**Kick-off memo: faceplate tailstock for a CNC 4th axis**

Shops with a powered rotary table on their machining centre need the far end of long cradle fixtures supported. We will make an unpowered faceplate tailstock with a hydraulic clamp. It follows the driven table, then holds while the machine cuts. Plan for 300 a year.

**Given by the neighbours**
- Centre height 160 mm, within 0.02 mm.
- The same fixture ends must fit both units: 250 mm faceplate, four radial ISO 299 T-slots of 12 mm at 90°, 80 H7 centring bore.
- The machine bed has 18 mm T-slots at 100 mm pitch, parallel to the spindle axis, for M16 bolts. One slot lies under the axis.
- Clamp oil comes at 29 to 34 bar through a G1/4 connection. The valve vents to tank for release.

**Targets**
- Hold 600 N m at 29 bar, even with oil on the clamp's working faces.
- Release fully when vented. Turn endlessly at up to 40 rpm with no more than 5 N m of drag.
- Carry 1,000 N of fixture weight plus 4,000 N of cutting force at the centre of the plate's face.
- Plate run-out no more than 0.02 mm.
- Clear passage of at least 50 mm through the axis, for hoses.
- Stay within 340 mm wide, 325 mm high and 180 mm along the axis.
- Weigh no more than 65 kg, with one lifting point.
- Keep out coolant and chips.
- Allow the clamp's wearing parts and oil seals to be changed without resetting the spindle bearings.

We are a machine-tool accessory shop. We have no forging or press dies and will not commission any. One fitter assembles each unit with hand tools and a hoist.

---

## What the loads ask for

I take weight and cutting force as acting together: 5 kN across the axis at the plate's face. The clamp must hold 600 N m at the lowest pressure, 29 bar, and its parts must survive 34 bar. The program rates the unit above the brief, at 690 N m and 1,250 N of fixture weight. I assume friction of 0.08 for oily steel on steel. Stations below are measured rearward from the plate's face.

## Choosing the clamp and the bearing layout

| Choice | Option | Result at the brief's limits |
|---|---|---|
| Clamp | Thin sleeve squeezed onto a 150 mm track | A 50 mm long sleeve holds 2.9 × π × 150 × 50 × 0.08 × 0.075 = 410 N m, before any loss in closing its gap. 600 N m takes a track of over 180 mm, fitted to a few hundredths of a millimetre. Rejected |
| | Separate 40 mm calipers on a disc | Each holds 2 × 0.08 × 3,644 N × 0.098 m = 57 N m, so eleven are needed. Rejected |
| | **One ring piston on a flexible disc** | One cylinder and two O-rings give 49 kN |
| Clamp position | In front of the bearings | Its 39 mm of length raises the front bearing load from 9.7 to 13.3 kN, and service means taking off the faceplate. Rejected |
| | **Behind the bearings** | The brake parts come out from the rear, with the faceplate in place |
| Taper bearings | Face to face | Load centres about 12 mm apart; front load 35 kN. Rejected |
| | **Back to back** | Load centres about 54 mm apart; front load 5 × 105 / 54 = 9.7 kN |

## Spindle and faceplate

The passage sets the spindle's size. A 56 mm bore inside 90 mm bearing seats leaves a 17 mm wall. Bending at the front load centre is 5 kN × 51 mm = 255 N m, or about 4 MPa, so stiffness and run-out matter more than strength.

Two 90 × 125 × 23 precision taper bearings bear on either side of one 10 mm housing shoulder. An M90 × 2 locknut sets the preload, with about 3 kN as the starting value.

The plate is 29 mm thick. Its T-slots are 21 mm deep, which leaves 5 mm over the spindle nose and 8 mm outside it. A ground register centres it with 0.01 mm of play, and eight M12 screws hold it.

## Brake: 0.4 mm of travel

The cylinder is 150/210 mm, an area of 16,965 mm². At 29 bar it gives 49.2 kN. Return springs take 2.2 kN and I allow 0.7 kN for seal friction, leaving 46.3 kN. Two faces at a mean radius of 98 mm hold 2 × 0.08 × 46,300 × 0.098 = 726 N m.

The disc is 0.8 mm spring steel with 0.2 mm clearance on each side. The piston's rim pushes it against a land in the rear cover. Two rings of relief holes soften the disc so that its rim can lie flat.

The cover takes its half of the torque without play. Four 10 mm guide pins take the piston's half: 300 N m / 87.5 mm / 4 = 0.86 kN each. They slide in the cylinder floor, inside the oil, so they need no seals of their own.

Ten M8 screws clamp the disc between hub and spindle. At 25 kN each and friction of 0.1, one face carries 250 kN × 0.1 × 35 mm = 875 N m, more than the brake's 726 N m.

Twelve springs of 54.3 N/mm, compressed by 3 mm, push the piston back with 1.96 kN at rest. The cylinder surrounds the locknut, so the two share 10 mm of axial length.

## Housing on a slotted bed

A 254 mm drum stands on a neck and a 24 mm cross web. The foot is 300 × 130 × 30 mm. The drum and front ring overhang the M16 bolts, with only about 51 mm above the foot, so the bolt slots are open and the bolts slide in from the ends. An 18 H7 keyway with two M6 threads takes guide keys, which line the unit up with the bed.

Cored pockets behind the front ring and hollows under the neck remove weight and even out the walls. An M10 lifting hole sits over the centre of mass.

## Keeping coolant, grease and oil apart

- The front lip seal runs on the spindle flange, the rear one on the hub. Each sits behind a 0.5 mm gap that keeps chips off it.
- A middle seal keeps bearing grease off the brake.
- A drain leads from the bottom of the disc room into the keyway, so a leaking piston seal shows.
- A channel rises from the top of the oil gallery to the bleed valve.

## Materials and processes at 300 a year

A wooden pattern pays at this number; dies do not.

| Piece | Material | Process | What it asks of the shape |
|---|---|---|---|
| Housing | cast iron | sand cast, machined, sole ground | 1° draft, fillets, cores, stock |
| Faceplate | C45 | turned, slots milled, ground | slots open at the rim, round inside |
| Spindle | 42CrMo4 | turned, nitrided, ground | thread relief, seal lead-ins |
| Seal ring, seal carrier | C45 | turned, drilled, blackened | plain steps and spigots |
| Piston | C45 | turned from tube, rim ground | both sealing diameters in one chucking |
| Hub | C45 | turned, track hardened and ground | track true to the dowel holes |
| Rear cover | C45 | turned, land ground, painted | spigot, joint and seal bore in one chucking |
| Brake disc | spring steel | laser cut from hardened strip | no fit on a cut edge |
| Setting washer | C45 | laser cut, both faces ground in batches | 17 thicknesses, 1.6 to 2.4 mm |
| Return springs | spring steel | coiled | closed ends |

Bearings, locknut, lip seals, O-rings, pins, screws and fittings are bought to catalogue sizes.

## Assembly, mostly from the rear

1. Press both bearing cups into the housing. Fit the front O-ring, then the seal ring with its seal.
2. Insert the spindle with its front cone and hub dowels. Add the rear cone and nut, set the preload by drag and lock the nut.
3. Fit the piston with its pins and O-rings, then the springs and the seal carrier.
4. With a depth gauge, measure the spindle's end and the piston's rim from the drum's rear face, and the cover's joint face and land from the end of its spigot; the difference of these last two is the land's depth. Pick the setting washer that centres the disc. Fit washer, disc and hub.
5. Fit the cover with its seals, then the port fittings.
6. Fit the faceplate. Check run-out and centre height, bleed, and test holding and release.

The fitter has no power press or surface grinder, so two screwed tools and a rack of washers take their place:

- An M16 rod with a nut draws in the cups between two discs, the front cone under a tube, and the hub dowels under a cap with holes 8.8 mm deep, which sets their height.
- A C-frame with an M16 screw reaches through the piston's bore and presses in the guide pins, under a cap 10 mm deep.
- Setting washers lie ready ground in 0.05 mm steps. The nearest one leaves the disc at most 0.025 mm off centre, so each clearance is at least 0.175 mm if the total is the drawn 0.4 mm. The washer only shares out that total; the tolerances of cylinder, piston, land and disc, and the disc's flatness, are still to be added up before release.

The guide pins need the most force. At the tightest fit, 0.039 mm, the pressure is 206,000 × 0.039 / (10 × 2.25) = 357 MPa, where 2.25 allows for the give of pin and wall. With friction of 0.15 over 10 mm of length, that takes 357 × π × 10 × 10 × 0.15 = 17 kN. The screw gives it at about 0.2 × 16 mm × 17 kN = 54 N m, or 180 N on a 300 mm spanner.

## Check against the brief

| Target | Verdict |
|---|---|
| 300 a year, no dies | Met: a pattern and stock cutters |
| One fitter, hand tools and hoist | Met by calculation: the bearing cups, front cone, pins and dowels go in with hand-screwed tools at 54 N m or less, and the setting washer is picked from ready-ground thicknesses |
| Plate 250 mm, T-slots 12, bore 80 H7 | Met |
| Bed bolts, centre slot, G1/4 oil | Met; the guide keys for the centre slot are not supplied, and the G1/4 port comes with a connector for 8 mm tube |
| Centre height 160 ± 0.02 mm | To be tested; the sole is ground last, gauged from the cup seats |
| Run-out 0.02 mm | To be tested |
| 600 N m at 29 bar, oily | 726 N m calculated; friction to be tested |
| Oil at up to 34 bar | Cover screws met: 57.7 kN / 12 = 4.8 kN each, against 25 kN of preload. Cylinder wall 3.4 × 105 / 22 = 16 MPa before notches; housing to be pressure-tested |
| Full release when vented | To be tested; 1.96 kN of spring against an estimated 0.7 kN of seal friction and 0.3 kN of other sliding friction |
| Endless turning, 40 rpm, 5 N m | No stops; drag estimated at 4 N m, to be tested |
| 1,000 N plus 4,000 N | Spindle and housing met by calculation: spindle 4 MPa; housing neck, with the cutting force along the axis, (4 kN × 127 mm + 1 kN × 99 mm) / 170,000 mm³ = 3.6 MPa. Front bearing 9.7 kN, to be checked against its catalogue rating |
| Passage 50 mm | Met: 56 mm |
| 340 × 325 × 180 mm | Met: 300 × 291 × 163 mm |
| 65 kg, one lifting point | Met: about 55 kg, M10 hole |
| Coolant and chips | To be tested, once the two holes through the spindle flange have plugs |
| Brake service without resetting bearings | Met: disc, piston and O-rings come out past the locked nut |

Trade-offs I accept, except where marked open:
- The springs balance only 1.15 bar, or about 0.57 bar after 1.0 kN of friction, so a throttled return line can hold the brake on. Open: the buyer must tell us the vented line's back pressure; if it is higher, the springs must be stronger.
- The guide pins have 0.05 mm of play, so the piston's half of the torque can let it turn 0.03° before they bear, once the load passes the cover's 363 N m. Open: whether the buyer allows this during a cut; if not, the pins need a closer fit in the housing.
- The piston and cover faces are soft. The brake is for clamping at rest, not for stopping a turning fixture.
- The T-slot heads end 2 mm from the centring bore.
- Two 5 mm holes for driving off the front bearing pass through the spindle flange. Only the faceplate's clamped metal joint keeps coolant out of them. Open: they must be tapped M6 for sealing plugs, which aren't in the model yet.
- The 0.2 mm disc clearances depend on a washer matched to each unit.

design.py (build123d, millimetres) builds the pieces and their assembly, and ends with product, the parts list, where each made piece names the folder of its shop programs. Its other words: bodies: what moves as one, the first standing still; joins: how the copies of a body hold; joints: a tree, each at 0 in the pose drawn; holds_by: the pair that keeps a setting, or hand, or load; flexible: thin and springy; stops: copies that meet at the end of a range; springs: their two ends; order: each copy with the way it comes from, and how far; show: about six seconds of the product at work; stands: false if it is held, hung or bolted down; mounted: what a wall, door or bench holds; bends: pressed aside as the other moves; carries: the load of its use; yearly: how many are made in a year; spec: the ratings, loads, sizes and flows of such a product.

FILE: design.py
"""Faceplate tailstock for a CNC 4th axis: a hollow spindle in tapered roller bearings, with an oil-clamped disc brake."""
from math import pi, radians, sqrt, tan

from build123d import *


CENTRE_HEIGHT = 160
THROUGH_HOLE = 56
POSE = 42
EDGE, BREAK = 1, 0.5  # chamfers
SPIGOT_PLAY = 0.06  # H7/f6
CLEARANCE = {5: 5.5, 8: 9, 12: 13.5}
COUNTERBORE = {5: 10, 8: 14, 12: 20}
PITCH = {5: 0.8, 6: 1, 8: 1.25, 10: 1.5, 12: 1.75}
TAP_DRILL = {5: 4.2, 6: 5, 8: 6.8, 10: 8.5, 12: 10.2}
TAP_RUNOUT, DRILL_POINT = 3, 140
REAM_STOCK, REAM_RUNOUT = 0.2, 1.5
DOWEL_OVER, DOWEL_SLIP = 0.01, 0.04  # m6 dowels are tight in H7 holes and slide in E7 ones

# Faceplate; the slots are ISO 299 T-slot 12
PLATE_D, PLATE_T, PLATE_BORE = 250, 29, 80
PLATE_RECESS, COLLAR_L, REGISTER_PLAY = 3, 5, 0.01  # register, ground to match the spindle nose
RING_MARKS, MARK_W = (104, 138, 178, 218), 1.6
SLOTS, SLOT_W, SLOT_DEPTH, SLOT_END_R = 4, 12, 21, 52
SLOT_HEAD_W, SLOT_HEAD_H = 20, 8.5
PLATE_SCREWS, PLATE_PCD, PLATE_SINK, PLATE_TAP = 8, 120, 13, 15
PLATE_SCREW_START = 180 / PLATE_SCREWS

# Tapered roller bearings ISO 355 32918 of ISO 492 class 5, face-driven precision locknut M90x2
BEARING_BORE, BEARING_D, BEARING_T, CUP_W = 90, 125, 23, 18
RACE_SMALL, RACE_LARGE, CONE_RIB_D = 113, 121, 104
NUT_PITCH, NUT_D, NUT_T, NUT_PCD, NUT_HOLES, NUT_HOLE_D, NUT_KEY = 2, 120, 22, 106, 6, 7, 5

# Lip seals DIN 3760 (shaft, bore, width) and their lead-ins (off the diameter, length)
FRONT_SEAL, MIDDLE_SEAL, REAR_SEAL = (150, 180, 15), (85, 110, 10), (100, 120, 8)
FRONT_RAMP, MIDDLE_RAMP, REAR_RAMP = (7, 6), (4.5, 4), (5.5, 5)
SEAL_SPARE, SHIELD_GAP = 0.5, 0.5  # extra depth of a seat; gap that keeps chips from the outer seals
LEAD_IN, LEAD_IN_D = 2, 1.4  # 20 degree ramps that O-rings pass

# Seal ring
RING_GAP, RING_T = 1, 24
RING_BORE, RING_LIP, RING_SPIGOT_D, RING_SPIGOT_L = 127, 4, 140, 2.5
RING_CORD, RING_GLAND_D, RING_GLAND_W, RING_GLAND_H = 2, 220, 2.8, 1.5  # O-ring round the pockets
RING_SCREWS, RING_PCD, RING_SINK, RING_TAP = 6, 232, 12, 16

# Housing
DRUM_D, DRUM_L, NECK_R = 254, 90, 13
FOOT_W, FOOT_FRONT, FOOT_BACK, FOOT_T, FOOT_CORNER = 300, 18, 148, 30, 2
WEB_Y, WEB_T, WEB_TOP_W, WEB_FOOT_W, CAST_FILLET = 90, 24, 253, 255, 3
BOLT_SLOT_W, BOLT_SPAN, BOLT_INSET = 18, 200, 25  # for M16 bed bolts
FOOT_SKIM, FLAT_X, FLAT_R, FLAT_GAP = 1.5, 82, 10, 0.2  # the top of the foot is milled flat for their washers
WEB_FLAT_X = WEB_FOOT_W / 2 + FLAT_GAP + FLAT_R
KEYWAY_W, KEYWAY_DEPTH = 18, 5  # 18 H7, for guide keys in an ISO 299 bed slot
KEY_YS, KEY_TAP = (38, 118), 10
DRAFT = 1  # both ways from the middle of the web
RING_RECESS, SHOULDER_D, SHOULDER_W, NUT_ROOM_D = 3, 116, 10, 126
POCKET_ID, POCKET_OD, POCKET_DEPTH, POCKET_R, RIBS, RIB_W = 146, 208, 44, 5, 5, 14
HOLLOW_SPAN, HOLLOW_W, HOLLOW_L, HOLLOW_H = 74, 44, 68, 38

# Brake
DISC_D, DISC_T, DISC_HOLE, PISTON_GAP, DISC_GAP = 203, 0.8, 8.4, 0.2, 0.2
STROKE = PISTON_GAP + DISC_GAP
FRICTION_ID, FRICTION_OD = 190, 202
RELIEF_HOLES, RELIEF_RINGS = 18, ((124, 10, 0), (154, 14, 10))  # circle, hole, first angle
CYLINDER_ID, CYLINDER_OD, CYLINDER_L, CYLINDER_DEPTH = 150, 210, 11, 19
PISTON_T, PISTON_PLAY, PISTON_CHAMFER = 18, 0.1, 1.5
GALLERY_ID, GALLERY_OD, GALLERY_DEPTH = 160, 194, 2
CHANNEL_W, CHANNEL_DEPTH = 6, 5  # rises from the crown of the gallery to the bleed passage
DRAIN_D, DRAIN_Y = 5, 136  # from the lowest point of the disc room into the keyway
CORD, GLAND_DEPTH, GLAND_W, GLAND_Z = 3.5, 2.9, 4.8, 3.5
SPRINGS, SPRING_PCD, SPRING_HOLE_D = 12, 175, 12.5  # together 2 kN at rest, 2.2 kN clamped
SPRING_D, SPRING_WIRE, SPRING_COILS, SPRING_FREE, SPRING_FITTED = 12, 2, 3, 18, 15
PINS, PIN_D, PIN_L, PIN_HOLE_DEPTH, PIN_START = 4, 10, 20, 10.5, 45  # between the springs, on their circle
PIN_SEAT_D, PIN_GUIDE_D = PIN_D - 0.02, PIN_D + 0.06  # bored for position: P7 in the piston, D8 in the housing
CARRIER_D, CARRIER_T, CARRIER_BORE, CARRIER_LIP = 188, 5, 94, 2.5
ANCHORS, ANCHOR_PCD, ANCHOR_SINK, ANCHOR_TAP = 6, 138, 3, 10
HUB_T, HUB_FLOOR, HUB_RECESS_D, HUB_FACE_D, HUB_RELIEF = 18, 6, 86, 84, 1
HUB_HOLES, HUB_PCD, HUB_TAP = 12, 70, 16
DOWEL_ANGLES, DOWEL_D, DOWEL_L, DOWEL_HOLE_DEPTH = (0, 180), 8, 20, 11.5  # two of the holes take dowels
HUB_SCREW_ANGLES = [angle for angle in range(0, 360, 360 // HUB_HOLES) if angle not in DOWEL_ANGLES]
WASHER_T = 2

# Rear cover
COVER_D, COVER_T, COVER_SPIGOT_D, COVER_SPIGOT_L = 244, 13, 213, 6.5
COVER_ROOM_D, COVER_RELIEF, COVER_BORE = 205, 1.5, REAR_SEAL[0] + 2 * SHIELD_GAP
COVER_CORD, COVER_GLAND_D, COVER_GLAND_W, COVER_GLAND_Z = 2, 209.7, 2.8, -4.8
COVER_SCREWS, COVER_PCD, COVER_SINK, COVER_TAP, JACK_HOLES = 12, 227, 6.5, 16, 2
COVER_SCREW_START = 180 / COVER_SCREWS

# Stations along the axis, from the face of the plate
NOSE_Y = PLATE_T - PLATE_RECESS
RING_Y = PLATE_T + RING_GAP
DRUM_FRONT = RING_Y + RING_T
DRUM_BACK = DRUM_FRONT + DRUM_L
FLANGE_T, ABUTMENT_D, ABUTMENT_L = 23, 100, 1
FRONT_CONE_Y = NOSE_Y + FLANGE_T + ABUTMENT_L
SHOULDER_Y = FRONT_CONE_Y + BEARING_T
NUT_Y = SHOULDER_Y + SHOULDER_W + BEARING_T
CARRIER_Y, CARRIER_L = NUT_Y + NUT_T + 1, SEAL_SPARE + MIDDLE_SEAL[2] + CARRIER_LIP
TAIL_Y = CARRIER_Y + CARRIER_L
BOSS_Y = TAIL_Y - CARRIER_T
PISTON_Y = BOSS_Y - CYLINDER_DEPTH
DISC_Y = TAIL_Y + WASHER_T
HUB_Y = DISC_Y + DISC_T

# Spindle from its nose, piston from its oil face, cover from its joint face
NOSE_D, COLLAR_D = FRONT_SEAL[0] - REGISTER_PLAY, FRONT_SEAL[1] - 2 * SHIELD_GAP
FRONT_SEAT_D, REAR_SEAT_D = BEARING_BORE + 0.02, BEARING_BORE - 0.01  # m5; h5, so that the rear cone follows the nut
RELIEF_D, RELIEF_W, THREAD_CHAMFER = 87, 4, 1.5
PUNCH_HOLES, PUNCH_D, PUNCH_PCD, PUNCH_START = 2, 5, 98, 45  # to drive the front cone off
SEAT_Z, THREAD_Z, SPINDLE_L = FRONT_CONE_Y - NOSE_Y, NUT_Y - NOSE_Y, TAIL_Y - NOSE_Y
RELIEF_Z, TRACK_Z = THREAD_Z - 1, THREAD_Z + NUT_T
CONE_SEATS = [(FRONT_SEAT_D, SEAT_Z), (FRONT_SEAT_D, SEAT_Z + BEARING_T),
              (REAR_SEAT_D, THREAD_Z - BEARING_T), (REAR_SEAT_D, RELIEF_Z)]
PISTON_ID, PISTON_OD = CYLINDER_ID + PISTON_PLAY, CYLINDER_OD - PISTON_PLAY
INNER_GLAND_D, OUTER_GLAND_D = CYLINDER_ID + 2 * GLAND_DEPTH, CYLINDER_OD - 2 * GLAND_DEPTH
PISTON_L, SPRING_Z = DISC_Y - PISTON_GAP - PISTON_Y, CYLINDER_DEPTH - SPRING_FITTED
FRICTION_Z = HUB_Y + DISC_GAP - DRUM_BACK
SHIELD_Z = FRICTION_Z + COVER_RELIEF + SEAL_SPARE + REAR_SEAL[2]

# Bores of the housing as (diameter, station)
RING_FLOOR_Y, REAR_CUP_Y, GALLERY_Y = DRUM_FRONT + RING_RECESS, SHOULDER_Y + SHOULDER_W, PISTON_Y - GALLERY_DEPTH
CUP_SEAT_D = BEARING_D - 0.03  # N7
RING_REGISTER = [(RING_SPIGOT_D, DRUM_FRONT), (RING_SPIGOT_D, RING_FLOOR_Y)]
BEARING_BORES = [
    (CUP_SEAT_D + 2 * BREAK, RING_FLOOR_Y), (CUP_SEAT_D, RING_FLOOR_Y + BREAK), (CUP_SEAT_D, SHOULDER_Y),
    (SHOULDER_D, SHOULDER_Y), (SHOULDER_D, REAR_CUP_Y), (CUP_SEAT_D, REAR_CUP_Y), (CUP_SEAT_D, REAR_CUP_Y + CUP_W),
    (NUT_ROOM_D, REAR_CUP_Y + CUP_W + LEAD_IN), (NUT_ROOM_D, BOSS_Y - BREAK), (NUT_ROOM_D + 2 * BREAK, BOSS_Y)]
BRAKE_BORES = [
    (CYLINDER_ID - LEAD_IN_D, BOSS_Y), (CYLINDER_ID, BOSS_Y - LEAD_IN), (CYLINDER_ID, PISTON_Y),
    (GALLERY_ID, PISTON_Y), (GALLERY_ID, GALLERY_Y), (GALLERY_OD, GALLERY_Y), (GALLERY_OD, PISTON_Y),
    (CYLINDER_OD - 2 * EDGE, PISTON_Y), (CYLINDER_OD, PISTON_Y + EDGE), (CYLINDER_OD, PISTON_Y + CYLINDER_L),
    (COVER_SPIGOT_D, PISTON_Y + CYLINDER_L + 2 * LEAD_IN), (COVER_SPIGOT_D, DRUM_BACK - LEAD_IN),
    (COVER_SPIGOT_D + LEAD_IN_D, DRUM_BACK)]
RING_GLAND_ID, RING_GLAND_Y = RING_GLAND_D - 2 * RING_GLAND_W, DRUM_FRONT + RING_GLAND_H
RING_GLAND = [(RING_GLAND_ID, DRUM_FRONT), (RING_GLAND_D, DRUM_FRONT),
              (RING_GLAND_D, RING_GLAND_Y), (RING_GLAND_ID, RING_GLAND_Y)]

# Ports: angle from the top toward +x, shift aside, station, spot face and its radius, thread, passage and where it ends
BLEED_THREAD, FEED_DEPTH = 12, 12
BLEED = dict(angle=19, aside=0, y=115, spot=14, seat=DRUM_D / 2 - 1, d=8, pitch=1, drill=7, tap=14,
             passage=3, to=(CYLINDER_OD - CHANNEL_W) / 2 - EDGE)
OIL = dict(angle=-72, aside=0, y=108, spot=30, seat=DRUM_D / 2 - 3, d=13.16, pitch=1.337, drill=11.8, tap=14.5,
           passage=6, to=SPRING_PCD / 2)  # ISO 228 G1/4
GREASE = dict(BLEED, angle=OIL["angle"], aside=-26, y=OIL["y"], spot=18, seat=DRUM_D / 2 - 6, tap=9,
              passage=6, to=54)  # DIN 71412 nipple; grease passes both bearings to the front seal
EYE = dict(angle=0, aside=0, y=79, spot=26, seat=DRUM_D / 2 - 1, d=10, pitch=PITCH[10], drill=TAP_DRILL[10],
           tap=19)  # for a DIN 580 M10 lifting eye over the centre of mass

FLIP = Rot(180, 0, 0)
DOWN = (Align.CENTER, Align.CENTER, Align.MAX)
UP = (Align.CENTER, Align.CENTER, Align.MIN)


def on_axis(y, angle=0):
    """A frame on the spindle axis at station y, its z pointing to the rear."""
    return Location((0, y, CENTRE_HEIGHT), (-90, 0, 0)) * Rot(0, 0, -angle)


def on_circle(y, pcd, count, angle=0):
    return [on_axis(y, angle + 360 / count * k) * Pos(pcd / 2, 0) for k in range(count)]


def on_port(port):
    return Location((0, port["y"], CENTRE_HEIGHT), (0, port["angle"], 0)) * Pos(port["aside"], 0, port["seat"])


def on_floor(port):
    """Where a port's passage ends, seen along the axis in a frame of on_axis."""
    return (Rot(0, 0, port["angle"]) * Pos(0, -port["to"])).position


def hub_places(angles, z=0):
    return [Rot(0, 0, angle) * Pos(HUB_PCD / 2, 0, z) for angle in angles]


def seal_ramp(d, end, ramp, stock=0):
    """Corners of the lead-in with which a seal track ends, run on through any stock on its diameter."""
    drop, length = ramp
    return [(d + stock, end - length * (1 + stock / drop)), (d - drop, end)]


def half_section(*corners):
    """Half section of a round piece from (diameter, z) corners; a third number chamfers the corner."""
    with BuildSketch(Plane.XZ) as half:
        Polygon(*[(d / 2, z) for d, z, *_ in corners], align=None)
        for d, z, size in (corner for corner in corners if len(corner) == 3):
            chamfer(half.vertices().sort_by_distance((d / 2, z, 0))[0], size)
    return half.sketch


def point_length(d):
    return d / 2 / tan(radians(DRILL_POINT / 2))


def drilled_hole(d, depth):
    """A blind hole from z = 0 downward, ending in the drill's point."""
    with BuildPart() as hole:
        revolve(half_section((0, 0), (0, -depth - point_length(d)), (d, -depth), (d, 0)))
    return hole.part


def tapped_hole(d, depth, drill=None):
    with BuildPart() as hole:
        add(drilled_hole(drill or TAP_DRILL[d], depth + TAP_RUNOUT))
        Cylinder(d / 2, depth, align=DOWN)
    return hole.part


def dowel_hole(d, depth):
    with BuildPart() as hole:
        add(drilled_hole(round(d) - REAM_STOCK, depth + REAM_RUNOUT))
        Cylinder(d / 2, depth, align=DOWN)
    return hole.part


def foot_top(y):
    """Height of the foot's top as cast, at station y."""
    return FOOT_T + FOOT_SKIM + (WEB_Y - FOOT_FRONT - abs(WEB_Y - y)) * tan(radians(DRAFT))


def housing_casting(stock=0):
    """Drum, neck, web and foot as cast, with stock on the faces that are machined."""
    slope, spare = tan(radians(DRAFT)), stock + 1.5
    parting = Plane.XZ.offset(-WEB_Y)
    radius = DRUM_D / 2 + (WEB_Y - DRUM_FRONT) * slope
    top = foot_top(WEB_Y)
    neck_z = top + NECK_R
    neck_x = sqrt((radius + NECK_R) ** 2 - (CENTRE_HEIGHT - neck_z) ** 2)
    with BuildSketch(parting) as foot:
        with Locations((0, top)):
            Rectangle(FOOT_W + 2 * spare, top + spare, align=(Align.CENTER, Align.MAX))
    with BuildSketch(parting) as upright:
        Polygon((0, CENTRE_HEIGHT), (-neck_x, neck_z), (-neck_x, 0), (neck_x, 0), (neck_x, neck_z), align=None)
        with Locations((-neck_x, neck_z), (neck_x, neck_z)):
            Circle(NECK_R, mode=Mode.SUBTRACT)
        with Locations(Location((0, CENTRE_HEIGHT), -90)):
            Circle(radius)
        add(foot.sketch_local)
    with BuildSketch(parting) as outline:
        Polygon((-WEB_FOOT_W / 2, FOOT_T), (WEB_FOOT_W / 2, FOOT_T),
                (WEB_TOP_W / 2, CENTRE_HEIGHT), (-WEB_TOP_W / 2, CENTRE_HEIGHT), align=None)
        add(foot.sketch_local)
        fillet(outline.vertices().group_by(Axis.Y)[1].sort_by(Axis.X)[1:3], CAST_FILLET)
    with BuildPart() as web:
        extrude(upright.sketch, WEB_T, both=True, taper=DRAFT)
        with Locations((0, WEB_Y, CENTRE_HEIGHT)):
            Box(2 * FOOT_W, WEB_T, 2 * FOOT_W)
        fillet(web.edges(Select.NEW), CAST_FILLET)
        extrude(outline.sketch, WEB_T, both=True, taper=DRAFT, mode=Mode.INTERSECT)
    with BuildPart() as casting:
        for sketch, front, back in ((upright, DRUM_FRONT, DRUM_BACK), (foot, FOOT_FRONT, FOOT_BACK)):
            extrude(sketch.sketch, WEB_Y - front + stock, taper=DRAFT)
            extrude(sketch.sketch, WEB_Y - back - stock, taper=DRAFT)
        add(web.part)
    return casting.part


def housing_pockets():
    # Cored pockets behind the seal ring even out the walls
    with BuildPart() as pockets:
        with BuildSketch(Plane.XY.offset(-POCKET_R)) as mouths:
            Circle(POCKET_OD / 2)
            Circle(POCKET_ID / 2, mode=Mode.SUBTRACT)
            with PolarLocations(POCKET_OD / 2, RIBS):
                Rectangle(POCKET_OD / 2, RIB_W, mode=Mode.SUBTRACT)
            fillet(mouths.vertices(), 2 * POCKET_R)
        extrude(amount=POCKET_DEPTH + POCKET_R, taper=2 * DRAFT)
        fillet(pockets.edges().group_by(Axis.Z)[-1], POCKET_R)
    return on_axis(DRUM_FRONT, 90) * pockets.part


def neck_hollows():
    # Cored from below, they make a box of the heavy neck
    with BuildPart() as hollows:
        with BuildSketch(Plane.XY.offset(-2 * POCKET_R)), Locations((0, DRUM_FRONT + DRUM_L / 2)):
            with GridLocations(HOLLOW_SPAN, 0, 2, 1):
                RectangleRounded(HOLLOW_W, HOLLOW_L, 2 * POCKET_R)
        extrude(amount=HOLLOW_H + 2 * POCKET_R, taper=DRAFT)
        fillet(hollows.edges().group_by(Axis.Z)[-1], POCKET_R)
    return hollows.part


def foot_flats():
    """What is milled off the top of the foot: before, behind and beside the web, and at both ends of the neck."""
    with BuildPart() as flats:
        with BuildSketch(Plane.XZ.offset(WEB_T / 2 + FLAT_GAP - WEB_Y)), Locations((FOOT_W / 2, FOOT_T + FLAT_R)):
            SlotCenterToCenter(FOOT_W - 2 * FLAT_X, 2 * FLAT_R)
        extrude(amount=WEB_Y)
        fillet(flats.edges().group_by(Axis.Y)[-1], CAST_FILLET)
        mirror(about=Plane.XZ.offset(-WEB_Y))
        with BuildSketch(Plane.XZ.offset(-WEB_Y)), Locations((FOOT_W / 2, FOOT_T + FLAT_R)):
            SlotCenterToCenter(FOOT_W - 2 * WEB_FLAT_X, 2 * FLAT_R)
        extrude(amount=WEB_T, both=True)
        mirror(about=Plane.YZ)
        for y, side in ((DRUM_FRONT, Align.MAX), (DRUM_BACK, Align.MIN)):
            with Locations((0, y, FOOT_T)):
                Box(FOOT_W, DRUM_FRONT, FLAT_R, align=(Align.CENTER, side, Align.MIN))
    return flats.part


def make_housing():
    floor = on_axis(PISTON_Y)
    with BuildPart() as bores:
        revolve(half_section((0, DRUM_FRONT), *RING_REGISTER, *BEARING_BORES, *BRAKE_BORES, (0, DRUM_BACK)))
        revolve(half_section(*RING_GLAND))
    with BuildPart() as housing:
        add(housing_casting())
        add([housing_pockets(), neck_hollows()], mode=Mode.SUBTRACT)
        # Sole, outline and top of the foot, bolt slots and keyway
        Box(2 * FOOT_W, 2 * FOOT_W, FOOT_T, align=DOWN, mode=Mode.SUBTRACT)
        with BuildSketch(), Locations((0, (FOOT_FRONT + FOOT_BACK) / 2)):
            Rectangle(2 * FOOT_W, FOOT_W)
            RectangleRounded(FOOT_W, FOOT_BACK - FOOT_FRONT, FOOT_CORNER, mode=Mode.SUBTRACT)
            with GridLocations(BOLT_SPAN, FOOT_BACK - FOOT_FRONT, 2, 2):
                SlotCenterToCenter(2 * BOLT_INSET, BOLT_SLOT_W, rotation=90)
        extrude(amount=foot_top(WEB_Y) + EDGE, mode=Mode.SUBTRACT)
        add(foot_flats(), mode=Mode.SUBTRACT)
        Box(KEYWAY_W, 2 * FOOT_W, KEYWAY_DEPTH, align=UP, mode=Mode.SUBTRACT)
        with Locations([Location((0, y, KEYWAY_DEPTH), (180, 0, 0)) for y in KEY_YS]):
            add(tapped_hole(6, KEY_TAP), mode=Mode.SUBTRACT)
        # Bearing seats and brake cylinder
        add(on_axis(0) * bores.part, mode=Mode.SUBTRACT)
        with Locations([place * FLIP for place in on_circle(DRUM_FRONT, RING_PCD, RING_SCREWS)]):
            add(tapped_hole(8, RING_TAP), mode=Mode.SUBTRACT)
        with Locations(on_circle(DRUM_BACK, COVER_PCD, COVER_SCREWS, COVER_SCREW_START)):
            add(tapped_hole(8, COVER_TAP), mode=Mode.SUBTRACT)
        with Locations(on_circle(BOSS_Y, ANCHOR_PCD, ANCHORS)):
            add(tapped_hole(5, ANCHOR_TAP), mode=Mode.SUBTRACT)
        with Locations(on_circle(PISTON_Y, SPRING_PCD, PINS, PIN_START)):
            add(dowel_hole(PIN_GUIDE_D, PIN_HOLE_DEPTH), mode=Mode.SUBTRACT)
        # Oil feed, bleed channel and drain
        with Locations(floor * Pos(on_floor(OIL))):
            add(drilled_hole(OIL["passage"], FEED_DEPTH), mode=Mode.SUBTRACT)
        with BuildSketch(floor):
            SlotArc(Edge.make_line((0, (CHANNEL_W - GALLERY_OD) / 2 - BREAK), on_floor(BLEED)), CHANNEL_W)
        extrude(amount=-CHANNEL_DEPTH, mode=Mode.SUBTRACT)
        with Locations((0, DRAIN_Y)):
            Cylinder(DRAIN_D / 2, CENTRE_HEIGHT - CYLINDER_OD / 2, align=UP, mode=Mode.SUBTRACT)
        # Ports and the hole for a lifting eye
        for port in (BLEED, OIL, GREASE, EYE):
            with Locations(on_port(port)):
                Cylinder(port["spot"] / 2, port["spot"], align=UP, mode=Mode.SUBTRACT)
                add(tapped_hole(port["d"], port["tap"], port["drill"]), mode=Mode.SUBTRACT)
                if "passage" in port:
                    add(drilled_hole(port["passage"], port["seat"] - port["to"]), mode=Mode.SUBTRACT)
    return housing.part


def make_faceplate():
    """Its collar centres it on the spindle nose and shields the front seal."""
    with BuildPart() as plate:
        revolve(half_section(
            (PLATE_BORE, 0, BREAK), (PLATE_D, 0, BREAK), (PLATE_D, PLATE_T, BREAK), (COLLAR_D, PLATE_T),
            (COLLAR_D, PLATE_T + COLLAR_L, BREAK), (FRONT_SEAL[0], PLATE_T + COLLAR_L, BREAK),
            (FRONT_SEAL[0], NOSE_Y), (PLATE_BORE, NOSE_Y, BREAK)))
        for d in RING_MARKS:
            revolve(half_section((d - MARK_W, 0), (d + MARK_W, 0), (d, MARK_W / 2)), mode=Mode.SUBTRACT)
        for width, height in ((SLOT_W, SLOT_DEPTH), (SLOT_HEAD_W, SLOT_HEAD_H)):
            with BuildSketch(Plane.XY.offset(SLOT_DEPTH)):
                with PolarLocations(PLATE_D / 2, SLOTS):
                    SlotCenterToCenter(PLATE_D - 2 * SLOT_END_R, width)
            extrude(amount=-height, mode=Mode.SUBTRACT)
        with Locations(FLIP), PolarLocations(PLATE_PCD / 2, PLATE_SCREWS, PLATE_SCREW_START):
            CounterBoreHole(CLEARANCE[12] / 2, COUNTERBORE[12] / 2, PLATE_SINK)
    return plate.part


def make_spindle():
    track_d = MIDDLE_SEAL[0]
    with BuildPart() as spindle:
        revolve(half_section(
            (THROUGH_HOLE, 0, BREAK), (NOSE_D, 0, BREAK), *seal_ramp(NOSE_D, FLANGE_T, FRONT_RAMP),
            (ABUTMENT_D, FLANGE_T), (ABUTMENT_D, SEAT_Z), *CONE_SEATS, (RELIEF_D, RELIEF_Z),
            (RELIEF_D, RELIEF_Z + RELIEF_W), (BEARING_BORE, RELIEF_Z + RELIEF_W), (BEARING_BORE, TRACK_Z, THREAD_CHAMFER),
            (track_d, TRACK_Z), *seal_ramp(track_d, SPINDLE_L, MIDDLE_RAMP), (THROUGH_HOLE, SPINDLE_L, BREAK)))
        with Locations(FLIP), PolarLocations(PLATE_PCD / 2, PLATE_SCREWS, PLATE_SCREW_START):
            add(tapped_hole(12, PLATE_TAP), mode=Mode.SUBTRACT)
        with PolarLocations(PUNCH_PCD / 2, PUNCH_HOLES, PUNCH_START):
            Hole(PUNCH_D / 2)
        with Locations(hub_places(HUB_SCREW_ANGLES, SPINDLE_L)):
            add(tapped_hole(8, HUB_TAP), mode=Mode.SUBTRACT)
        with Locations(hub_places(DOWEL_ANGLES, SPINDLE_L)):
            add(dowel_hole(DOWEL_D, DOWEL_HOLE_DEPTH), mode=Mode.SUBTRACT)
    return spindle.part


def make_seal_ring():
    seal_d = FRONT_SEAL[1]
    spigot_d, length = RING_SPIGOT_D - SPIGOT_PLAY, RING_T + RING_SPIGOT_L
    with BuildPart() as ring:
        revolve(half_section(
            (seal_d, 0, EDGE), (PLATE_D, 0, BREAK), (PLATE_D, RING_T, BREAK), (spigot_d, RING_T),
            (spigot_d, length, BREAK), (RING_BORE, length), (RING_BORE, RING_T - RING_LIP), (seal_d, RING_T - RING_LIP)))
        with Locations(FLIP), PolarLocations(RING_PCD / 2, RING_SCREWS):
            CounterBoreHole(CLEARANCE[8] / 2, COUNTERBORE[8] / 2, RING_SINK)
    return ring.part


def make_piston():
    """Oil on its front face drives its rim against the brake disc; pins that slide in the oil take the torque."""
    gland_end = GLAND_Z + GLAND_W
    with BuildPart() as piston:
        revolve(half_section(
            (PISTON_ID, 0, BREAK), (PISTON_OD, 0, PISTON_CHAMFER), (PISTON_OD, PISTON_T, BREAK), (FRICTION_OD, PISTON_T),
            (FRICTION_OD, PISTON_L), (FRICTION_ID, PISTON_L), (FRICTION_ID, PISTON_T), (PISTON_ID, PISTON_T, BREAK)))
        for mouth, floor in ((CYLINDER_ID, INNER_GLAND_D), (CYLINDER_OD, OUTER_GLAND_D)):
            revolve(half_section((mouth, GLAND_Z), (floor, GLAND_Z), (floor, gland_end), (mouth, gland_end)),
                    mode=Mode.SUBTRACT)
        with Locations((0, 0, PISTON_T)), PolarLocations(SPRING_PCD / 2, SPRINGS):
            Hole(SPRING_HOLE_D / 2, PISTON_T - SPRING_Z)
        with Locations(FLIP), PolarLocations(SPRING_PCD / 2, PINS, PIN_START):
            add(dowel_hole(PIN_SEAT_D, PIN_HOLE_DEPTH), mode=Mode.SUBTRACT)
    return piston.part


def make_return_spring():
    with BuildPart() as spring:
        Cylinder(SPRING_D / 2, SPRING_FITTED, align=UP)
        Hole(SPRING_D / 2 - SPRING_WIRE)
    return spring.part


def make_seal_carrier():
    """Backs the return springs and holds the middle seal; it comes off for the locknut with the cylinder still full."""
    seal_d, spigot_d = MIDDLE_SEAL[1], NUT_ROOM_D - SPIGOT_PLAY
    joint, seat = CARRIER_L - CARRIER_T, CARRIER_L - CARRIER_LIP
    with BuildPart() as carrier:
        revolve(half_section(
            (seal_d, 0, EDGE), (spigot_d, 0, BREAK), (spigot_d, joint), (CARRIER_D, joint), (CARRIER_D, CARRIER_L, BREAK),
            (CARRIER_BORE, CARRIER_L), (CARRIER_BORE, seat), (seal_d, seat)))
        with Locations((0, 0, CARRIER_L)), PolarLocations(ANCHOR_PCD / 2, ANCHORS):
            CounterBoreHole(CLEARANCE[5] / 2, COUNTERBORE[5] / 2, ANCHOR_SINK)
    return carrier.part


def make_brake_disc():
    """Turns with the spindle; the relief holes let its rim lie flat against the cover."""
    with BuildPart() as disc:
        with BuildSketch():
            Circle(DISC_D / 2)
            Circle(THROUGH_HOLE / 2, mode=Mode.SUBTRACT)
            with PolarLocations(HUB_PCD / 2, HUB_HOLES):
                Circle(DISC_HOLE / 2, mode=Mode.SUBTRACT)
            for pcd, d, start in RELIEF_RINGS:
                with PolarLocations(pcd / 2, RELIEF_HOLES, start):
                    Circle(d / 2, mode=Mode.SUBTRACT)
        extrude(amount=DISC_T)
    return disc.part


def make_setting_washer():
    """Ground at assembly, up to 0.4 either way, so that the disc runs midway between piston and cover."""
    with BuildPart() as washer:
        Cylinder(HUB_FACE_D / 2, WASHER_T, align=UP)
        Hole(THROUGH_HOLE / 2)
        with PolarLocations(HUB_PCD / 2, HUB_HOLES):
            Hole(CLEARANCE[8] / 2)
    return washer.part


def make_hub():
    """Two dowels centre its seal track on the spindle."""
    track_d = REAR_SEAL[0]
    with BuildPart() as hub:
        revolve(half_section(
            (THROUGH_HOLE, 0), (HUB_FACE_D, 0), (track_d, HUB_RELIEF), *seal_ramp(track_d, HUB_T, REAR_RAMP),
            (HUB_RECESS_D, HUB_T, BREAK), (HUB_RECESS_D, HUB_FLOOR), (THROUGH_HOLE, HUB_FLOOR, BREAK)))
        with Locations(hub_places(HUB_SCREW_ANGLES)):
            Hole(CLEARANCE[8] / 2)
        with Locations(hub_places(DOWEL_ANGLES)):
            Hole((DOWEL_D + DOWEL_SLIP) / 2)
    return hub.part


def make_rear_cover():
    """Closes the brake, carries its fixed friction face and shields the rear seal; two M8 holes jack it off."""
    seal_d = REAR_SEAL[1]
    spigot_d, gland_end = COVER_SPIGOT_D - SPIGOT_PLAY, COVER_GLAND_Z + COVER_GLAND_W
    with BuildPart() as cover:
        revolve(half_section(
            (COVER_ROOM_D, -COVER_SPIGOT_L), (spigot_d, -COVER_SPIGOT_L, BREAK), (spigot_d, 0),
            (COVER_D, 0, BREAK), (COVER_D, COVER_T, BREAK), (COVER_BORE, COVER_T, BREAK), (COVER_BORE, SHIELD_Z),
            (seal_d, SHIELD_Z), (seal_d, FRICTION_Z + COVER_RELIEF, EDGE),
            (FRICTION_ID, FRICTION_Z + COVER_RELIEF), (FRICTION_ID, FRICTION_Z), (COVER_ROOM_D, FRICTION_Z)))
        revolve(half_section((COVER_GLAND_D, COVER_GLAND_Z), (COVER_D, COVER_GLAND_Z),
                             (COVER_D, gland_end), (COVER_GLAND_D, gland_end)), mode=Mode.SUBTRACT)
        with Locations((0, 0, COVER_T)), PolarLocations(COVER_PCD / 2, COVER_SCREWS, COVER_SCREW_START):
            CounterBoreHole(CLEARANCE[8] / 2, COUNTERBORE[8] / 2, COVER_SINK)
        with PolarLocations(COVER_PCD / 2, JACK_HOLES):
            Hole(8 / 2)
    return cover.part


# Bought parts

def make_bearing_cup():
    with BuildPart() as cup:
        revolve(half_section((RACE_SMALL, 0), (BEARING_D, 0, EDGE), (BEARING_D, CUP_W), (RACE_LARGE, CUP_W)))
    return cup.part


def make_bearing_cone():
    # The inner ring with the envelope of its rollers and cage
    with BuildPart() as cone:
        revolve(half_section(
            (BEARING_BORE, 0), (RACE_SMALL, 0), (RACE_LARGE, CUP_W), (CONE_RIB_D, BEARING_T - 2),
            (CONE_RIB_D, BEARING_T), (BEARING_BORE, BEARING_T, EDGE)))
    return cone.part


def make_nut():
    # A pin spanner sets it by the holes in its face; its axial locking screws show as their sockets
    with BuildPart() as nut:
        revolve(half_section((BEARING_BORE, 0), (NUT_D, 0, EDGE), (NUT_D, NUT_T, EDGE), (BEARING_BORE, NUT_T)))
        with BuildSketch(Plane.XY.offset(NUT_T)):
            with PolarLocations(NUT_PCD / 2, NUT_HOLES):
                Circle(NUT_HOLE_D / 2)
            with PolarLocations(NUT_PCD / 2, NUT_HOLES, 180 / NUT_HOLES):
                RegularPolygon(NUT_KEY / 2, 6, major_radius=False)
        extrude(amount=-NUT_HOLE_D, mode=Mode.SUBTRACT)
    return nut.part


def make_dowel(d, length, flat=0.2):
    """The flat lets air and oil out of a blind hole."""
    d += DOWEL_OVER
    with BuildPart() as dowel:
        revolve(half_section((0, 0), (d, 0, BREAK), (d, length, BREAK), (0, length)))
        with Locations((d - flat, 0)):
            Box(d, d, length, align=UP, mode=Mode.SUBTRACT)
    return dowel.part


def make_lip_seal(shaft, bore, width, wall=2, grip=0.4):
    """The open side lies at z = 0."""
    lip = width / 4
    with BuildPart() as seal:
        revolve(half_section(
            (bore, 0, BREAK), (bore, width), (shaft + 1, width), (shaft + 1, 2 * lip), (shaft - grip, lip),
            (shaft + 1, lip / 2), (shaft + 3 * wall, lip / 2), (shaft + 3 * wall, width - wall),
            (bore - 2 * wall, width - wall), (bore - 2 * wall, 0)))
    return seal.part


def make_o_ring(bore, cord):
    with BuildPart() as ring:
        Torus((bore + cord) / 2, cord / 2)
    return ring.part


def make_cap_screw(d, length):
    head, key = {8: (13, 6), 12: (18, 10)}[d]
    with BuildPart() as screw:
        revolve(half_section((0, -length), (d, -length, 0.6), (d, 0), (head, 0), (head, d, d / 10), (0, d)))
        with BuildSketch(Plane.XY.offset(d)):
            RegularPolygon(key / 2, 6, major_radius=False)
        extrude(amount=-0.55 * d, mode=Mode.SUBTRACT)
    return screw.part


def make_button_screw(length, d=5, head=9.5, height=2.75, key=3):
    with BuildPart() as screw:
        revolve(half_section((0, -length), (d, -length, 0.6), (d, 0), (head, 0), (head, height, 2.3), (0, height)))
        with BuildSketch(Plane.XY.offset(height)):
            RegularPolygon(key / 2, 6, major_radius=False)
        extrude(amount=-2, mode=Mode.SUBTRACT)
    return screw.part


def fitting(flats, low, high, *corners):
    """A turned fitting with a hexagon from z = low to high."""
    with BuildPart() as body:
        revolve(half_section(*corners))
        with BuildSketch(Plane.XY.offset(low)):
            RegularPolygon(flats / 2, 6, major_radius=False)
            Circle(flats / 4, mode=Mode.SUBTRACT)
        extrude(amount=high - low)
    return body.part


def make_bleed_valve():
    """Its cone shuts the passage; half a turn opens it to the cross hole."""
    d, seat_d, neck = BLEED["d"], BLEED["passage"], -BLEED_THREAD
    seat = -BLEED["tap"] - TAP_RUNOUT - point_length(BLEED["drill"] - seat_d)
    with BuildPart() as valve:
        add(fitting(10, 1.5, 5.5, (0, seat - 1), (seat_d - 2, seat - 1), (seat_d + 3, seat + 1.5), (6, neck), (d, neck),
                    (d, 5.5), (4.5, 6.5), (4.5, 8), (5.5, 9), (5.5, 12, 0.8), (2, 12), (2, neck - 3), (0, neck - 3)))
        with Locations(Location((0, 0, neck - 2), (90, 0, 0))):
            Hole(0.75)
    return valve.part


def make_grease_nipple():
    d = GREASE["d"]
    return fitting(9, 0, 4, (0, -5.5), (d, -5.5), (d, 4), (4.5, 5.5), (6.5, 7), (6.5, 9.5, 1.5), (0, 9.5))


def make_oil_connector():
    d = OIL["d"]
    return fitting(19, 0, 7, (6, -12), (d, -12), (d, 0), (14, 0), (14, 17, 0.8), (10, 17), (8, 10), (6, 10))


SPRING_SEATS = on_circle(PISTON_Y + SPRING_Z, SPRING_PCD, SPRINGS)

if __name__ == "__main__":
    cup, cone, spring = make_bearing_cup(), make_bearing_cone(), make_return_spring()
    plate_screw, ring_screw, rear_screw = make_cap_screw(12, 25), make_cap_screw(8, 25), make_cap_screw(8, 20)
    anchor_screw, pin, dowel = make_button_screw(10), make_dowel(PIN_D, PIN_L), make_dowel(DOWEL_D, DOWEL_L)
    bearings = [on_axis(SHOULDER_Y) * FLIP, on_axis(REAR_CUP_Y)]
    plate_holes = on_circle(PLATE_SINK, PLATE_PCD, PLATE_SCREWS, POSE + PLATE_SCREW_START)
    ring_holes = on_circle(RING_Y + RING_SINK, RING_PCD, RING_SCREWS)
    cover_holes = on_circle(DRUM_BACK + COVER_T - COVER_SINK, COVER_PCD, COVER_SCREWS, COVER_SCREW_START)
    anchor_holes = on_circle(TAIL_Y - ANCHOR_SINK, ANCHOR_PCD, ANCHORS)
    pin_holes = on_circle(PISTON_Y - PIN_L / 2, SPRING_PCD, PINS, PIN_START)
    hub_floor = on_axis(HUB_Y + HUB_FLOOR, POSE)
    glands = on_axis(PISTON_Y + GLAND_Z + GLAND_W / 2)
    cover_gland = on_axis(DRUM_BACK + COVER_GLAND_Z + COVER_GLAND_W / 2)
    assembly = Compound(children=[
        Location() * make_housing(),  # Housing-1
        on_axis(0, POSE) * make_faceplate(),  # Faceplate-1
        on_axis(NOSE_Y, POSE) * make_spindle(),  # Spindle-1
        on_axis(RING_Y) * make_seal_ring(),  # Seal ring-1
        on_axis(PISTON_Y) * make_piston(),  # Piston-1
        *[place * spring for place in SPRING_SEATS],  # Return spring
        on_axis(CARRIER_Y) * make_seal_carrier(),  # Seal carrier-1
        on_axis(TAIL_Y, POSE) * make_setting_washer(),  # Setting washer-1
        on_axis(DISC_Y, POSE) * make_brake_disc(),  # Brake disc-1
        on_axis(HUB_Y, POSE) * make_hub(),  # Hub-1
        on_axis(DRUM_BACK) * make_rear_cover(),  # Rear cover-1
        *[place * cup for place in bearings],  # Bearing cup
        *[place * cone for place in bearings],  # Bearing cone
        on_axis(NUT_Y) * make_nut(),  # Spindle nut-1
        on_axis(DRUM_FRONT - RING_LIP - FRONT_SEAL[2]) * make_lip_seal(*FRONT_SEAL),  # Front seal-1
        on_axis(CARRIER_Y + SEAL_SPARE) * make_lip_seal(*MIDDLE_SEAL),  # Middle seal-1
        on_axis(DRUM_BACK + SHIELD_Z) * FLIP * make_lip_seal(*REAR_SEAL),  # Rear seal-1
        glands * make_o_ring(149, CORD),  # Inner O-ring-1
        glands * make_o_ring(OUTER_GLAND_D, CORD),  # Outer O-ring-1
        cover_gland * make_o_ring(COVER_GLAND_D, COVER_CORD),  # Cover O-ring-1
        on_axis(RING_GLAND_Y - RING_GLAND_H / 2) * make_o_ring(215, RING_CORD),  # Front O-ring-1
        *[place * pin for place in pin_holes],  # Guide pin
        *[hub_floor * place * FLIP * dowel for place in hub_places(DOWEL_ANGLES)],  # Hub dowel
        *[place * FLIP * plate_screw for place in plate_holes],  # Faceplate screw
        *[place * FLIP * ring_screw for place in ring_holes],  # Ring screw
        *[hub_floor * place * rear_screw for place in hub_places(HUB_SCREW_ANGLES)],  # Hub screw
        *[place * rear_screw for place in cover_holes],  # Cover screw
        *[place * anchor_screw for place in anchor_holes],  # Anchor screw
        on_port(BLEED) * make_bleed_valve(),  # Bleed valve-1
        on_port(OIL) * make_oil_connector(),  # Oil connector-1
        on_port(GREASE) * make_grease_nipple(),  # Grease nipple-1
    ])


def copies(name, count):
    return [f"{name}-{k + 1}" for k in range(count)]


def from_front(names, travel):
    return {"put": names, "from": [0, -1, 0], "travel": travel}


def from_rear(names, travel):
    return {"put": names, "from": [0, 1, 0], "travel": travel}


def into_port(name, port):
    return {"put": [name], "from": list(on_port(port).z_axis.direction), "travel": 25}


def in_port(port, z):
    return list((on_port(port) * Pos(0, 0, z)).position)


def thread(d, pitch, start, end, male=True):
    return [{"male": male, "d": d, "pitch": pitch, "from": [0, 0, start], "to": [0, 0, end]}]


def lip_seal(sizes):
    return {"bought": "shaft seal DIN 3760 {}x{}x{}".format(*sizes), "material": "rubber NBR", "finish": "black rubber"}


FIRST_SLOT = on_axis(0, POSE) * Pos((SLOT_END_R + PLATE_D / 2) / 2, 0, SLOT_DEPTH - SLOT_HEAD_H)
WORKING_BAR, MOST_BAR, HOLDING_NM, LOAD_N = 29, 34, 690, 1250
CLAMP_N = round(WORKING_BAR / 10 * pi / 4 * (CYLINDER_OD ** 2 - CYLINDER_ID ** 2))
OILY_FRICTION = 0.08  # the brake holds its rating with an oil film on both faces of the disc
NEEDED_N = round(HOLDING_NM * 1000 / (2 * OILY_FRICTION * (FRICTION_ID + FRICTION_OD) / 4))
HUB_SCREWS, HUB_DOWELS = copies("Hub screw", len(HUB_SCREW_ANGLES)), copies("Hub dowel", len(DOWEL_ANGLES))
HARDENED = {"material": "bearing steel 100Cr6", "finish": "steel"}
BEARING = {"bought": "tapered roller bearing 32918 P5, 90x125x23", **HARDENED}
PLATED = {"material": "free-cutting steel 11SMnPb30", "finish": "zinc steel"}

product = {
    "name": "Faceplate tailstock for a CNC 4th axis",
    "yearly": 300,
    "pieces": {
        "Housing": {"folder": "housing", "material": "cast iron", "finish": "#e2e6e6 paint"},
        "Faceplate": {"folder": "faceplate", "material": "steel C45", "finish": "bright ground steel"},
        "Spindle": {"folder": "spindle", "material": "alloy steel 42CrMo4", "finish": "steel",
                    "threads": thread(BEARING_BORE, NUT_PITCH, RELIEF_Z + RELIEF_W, TRACK_Z)},
        "Seal ring": {"folder": "seal_ring", "material": "steel C45", "finish": "blackened steel"},
        "Piston": {"folder": "piston", "material": "steel C45", "finish": "steel"},
        "Return spring": {"folder": "return_spring", "material": "spring steel", "finish": "steel"},
        "Seal carrier": {"folder": "seal_carrier", "material": "steel C45", "finish": "blackened steel"},
        "Brake disc": {"folder": "brake_disc", "material": "spring steel", "finish": "steel", "flexible": True},
        "Setting washer": {"folder": "setting_washer", "material": "steel C45", "finish": "steel"},
        "Hub": {"folder": "hub", "material": "steel C45", "finish": "blackened steel"},
        "Rear cover": {"folder": "rear_cover", "material": "steel C45", "finish": "#e2e6e6 paint"},
        "Bearing cup": BEARING,
        "Bearing cone": BEARING,
        "Spindle nut": {"bought": "precision locknut M90x2, 120x22, face holes and axial locking screws",
                        "material": "alloy steel 42CrMo4", "finish": "blackened steel",
                        "threads": thread(BEARING_BORE, NUT_PITCH, 0, NUT_T, male=False)},
        "Front seal": lip_seal(FRONT_SEAL),
        "Middle seal": lip_seal(MIDDLE_SEAL),
        "Rear seal": lip_seal(REAR_SEAL),
        "Inner O-ring": {"bought": "ORING 149x3.5", "material": "rubber NBR"},
        # These two are drawn as they sit, stretched 2% onto their grooves
        "Outer O-ring": {"bought": "ORING 200x3.5", "material": "rubber NBR"},
        "Cover O-ring": {"bought": "ORING 205x2", "material": "rubber NBR"},
        "Front O-ring": {"bought": "ORING 215x2", "material": "rubber NBR"},
        "Guide pin": {"bought": f"dowel pin ISO 8735 {PIN_D}x{PIN_L}, hardened, with vent flat", **HARDENED},
        "Hub dowel": {"bought": f"dowel pin ISO 8735 {DOWEL_D}x{DOWEL_L}, hardened, with vent flat", **HARDENED},
        # Cap screws are class 12.9, button screws 10.9; all are fitted with threadlocker
        "Faceplate screw": {"bought": "ISO4762 M12x25", "finish": "blackened steel"},
        "Ring screw": {"bought": "ISO4762 M8x25", "finish": "blackened steel"},
        "Hub screw": {"bought": "ISO4762 M8x20", "finish": "blackened steel"},
        "Cover screw": {"bought": "ISO4762 M8x20", "finish": "blackened steel"},
        "Anchor screw": {"bought": "ISO7380 M5x10", "finish": "blackened steel"},
        "Bleed valve": {"bought": "bleed valve M8x1", **PLATED,
                        "threads": thread(BLEED["d"], BLEED["pitch"], 1, -BLEED_THREAD)},
        "Oil connector": {"bought": "stud connector ISO 8434-1 L8 G1/4 with sealing ring", **PLATED,
                          "threads": thread(OIL["d"], OIL["pitch"], 0, -12)},
        "Grease nipple": {"bought": "grease nipple DIN 71412 A M8x1", **PLATED,
                          "threads": thread(GREASE["d"], GREASE["pitch"], 0, -5.5)},
    },
    "bodies": {
        "frame": ["Housing-1"],
        "spindle": ["Spindle-1", "Faceplate-1", "Setting washer-1", "Brake disc-1", "Hub-1", *copies("Bearing cone", 2),
                    "Spindle nut-1", *copies("Faceplate screw", PLATE_SCREWS), *HUB_SCREWS, *HUB_DOWELS],
        "piston": ["Piston-1", "Inner O-ring-1", "Outer O-ring-1", *copies("Guide pin", PINS)],
    },
    "joins": [
        ["Bearing cup-1", "Housing-1", "press"], ["Bearing cup-2", "Housing-1", "press"],
        ["Bearing cone-1", "Spindle-1", "press"],
        *[[name, "Piston-1", "press"] for name in copies("Guide pin", PINS)],
        *[[name, "Spindle-1", "press"] for name in HUB_DOWELS],
        # The seals are sold about 0.4 over their bores, and drawn at their nominal size
        ["Front seal-1", "Seal ring-1", "press"], ["Middle seal-1", "Seal carrier-1", "press"],
        ["Rear seal-1", "Rear cover-1", "press"],
    ],
    "joints": [
        # The driven table turns the spindle through the fixture; only the brake, under pressure, holds it
        {"name": "index", "type": "hinge", "on": "frame", "moves": "spindle",
         "at": [0, SHOULDER_Y, CENTRE_HEIGHT], "axis": [0, 1, 0]},
        {"name": "clamp", "type": "slide", "on": "frame", "moves": "piston",
         "at": [0, PISTON_Y, CENTRE_HEIGHT], "axis": [0, 1, 0], "range": [0, STROKE], "holds_by": "load"},
    ],
    # At full stroke the piston bears on the cover's land through the rim of the disc
    "stops": [{"joint": "clamp", "at": 0, "between": ["Piston-1", "Housing-1"]},
              {"joint": "clamp", "at": STROKE, "between": ["Piston-1", "Brake disc-1"]}],
    "bends": [["Brake disc-1", "Piston-1"]],
    "springs": [{"copy": name, "from": ["piston", list(seat.position)],
                 "to": ["frame", list((seat * Pos(0, 0, SPRING_FITTED)).position)]}
                for name, seat in zip(copies("Return spring", SPRINGS), SPRING_SEATS)],
    "order": [
        {"put": ["Housing-1"]},
        from_front(["Bearing cup-1"], 60),
        from_rear(["Bearing cup-2"], 70),
        from_front(["Front O-ring-1"], 15),
        {"group": "ring", "steps": [{"put": ["Seal ring-1"]}, from_front(["Front seal-1"], 30)]},
        from_front(["@ring"], 45),
        from_front(copies("Ring screw", RING_SCREWS), 50),
        {"group": "spindle", "steps": [{"put": ["Spindle-1"]}, from_rear(["Bearing cone-1"], 100),
                                       from_rear(HUB_DOWELS, 20)]},
        from_front(["@spindle"], 140),
        from_rear(["Bearing cone-2"], 75),  # its high point in line with that of the front cone
        # The nut is set to 3 kN of preload by the spindle's drag, and locked by its own screws
        from_rear(["Spindle nut-1"], 50),
        {"group": "piston", "steps": [{"put": ["Piston-1"]}, from_front(copies("Guide pin", PINS), 15),
                                      from_front(["Outer O-ring-1"], 25), from_front(["Inner O-ring-1"], 25)]},
        from_rear(["@piston"], 50),
        from_rear(copies("Return spring", SPRINGS), 30),
        {"group": "carrier", "steps": [{"put": ["Seal carrier-1"]}, from_front(["Middle seal-1"], 15)]},
        from_rear(["@carrier"], 30),
        from_rear(copies("Anchor screw", ANCHORS), 25),
        from_rear(["Setting washer-1"], 15),
        from_rear(["Brake disc-1"], 15),
        from_rear(["Hub-1"], 15),
        from_rear(HUB_SCREWS, 35),
        {"group": "cover", "steps": [{"put": ["Rear cover-1"]}, from_front(["Cover O-ring-1"], 10),
                                     from_front(["Rear seal-1"], 25)]},
        from_rear(["@cover"], 30),
        from_rear(copies("Cover screw", COVER_SCREWS), 35),
        into_port("Bleed valve-1", BLEED),
        into_port("Oil connector-1", OIL),
        into_port("Grease nipple-1", GREASE),
        from_front(["Faceplate-1"], 20),
        from_front(copies("Faceplate screw", PLATE_SCREWS), 45),
    ],
    "show": [
        {"move": {"index": 90}, "seconds": 1.2}, {"move": {"clamp": STROKE}, "seconds": 0.5},
        {"move": {"clamp": 0}, "seconds": 0.4}, {"move": {"index": 180}, "seconds": 1.2},
        {"move": {"clamp": STROKE}, "seconds": 0.5}, {"move": {"clamp": 0}, "seconds": 0.4},
        {"move": {"index": 360}, "seconds": 1.8},
    ],
    "stands": False,
    "mounted": ["Housing-1"],
    "carries": [{"on": ["Faceplate-1"], "newtons": LOAD_N}],
    "spec": {
        "size": [FOOT_W, HUB_Y + HUB_T, None],
        "grams": 55000,
        "mates": [["Faceplate-1", "T-slot 12", list(FIRST_SLOT.position), list(FIRST_SLOT.x_axis.direction)],
                  ["Housing-1", "G1/4 port", in_port(OIL, 0), list(on_port(OIL).z_axis.direction)]],
        "work": [{"drive": "clamp", "by": "fluid", "out": "clamp", "travel": STROKE, "newtons": NEEDED_N, "rated": CLAMP_N}],
        "loads": [{"joint": "index", "newton_metres": HOLDING_NM}, {"in": "Housing-1", "bar": MOST_BAR},
                  {"on": "Faceplate-1", "newtons": 5000, "way": [1, 0, 0], "at": [0, 0, CENTRE_HEIGHT]}],
        # The oil ends at the shut bleed valve, and leaves again by the connector
        "flows": [{"of": "mineral oil", "bar": MOST_BAR, "in": in_port(OIL, 8), "out": in_port(BLEED, -23), "bore": 3}],
    },
}
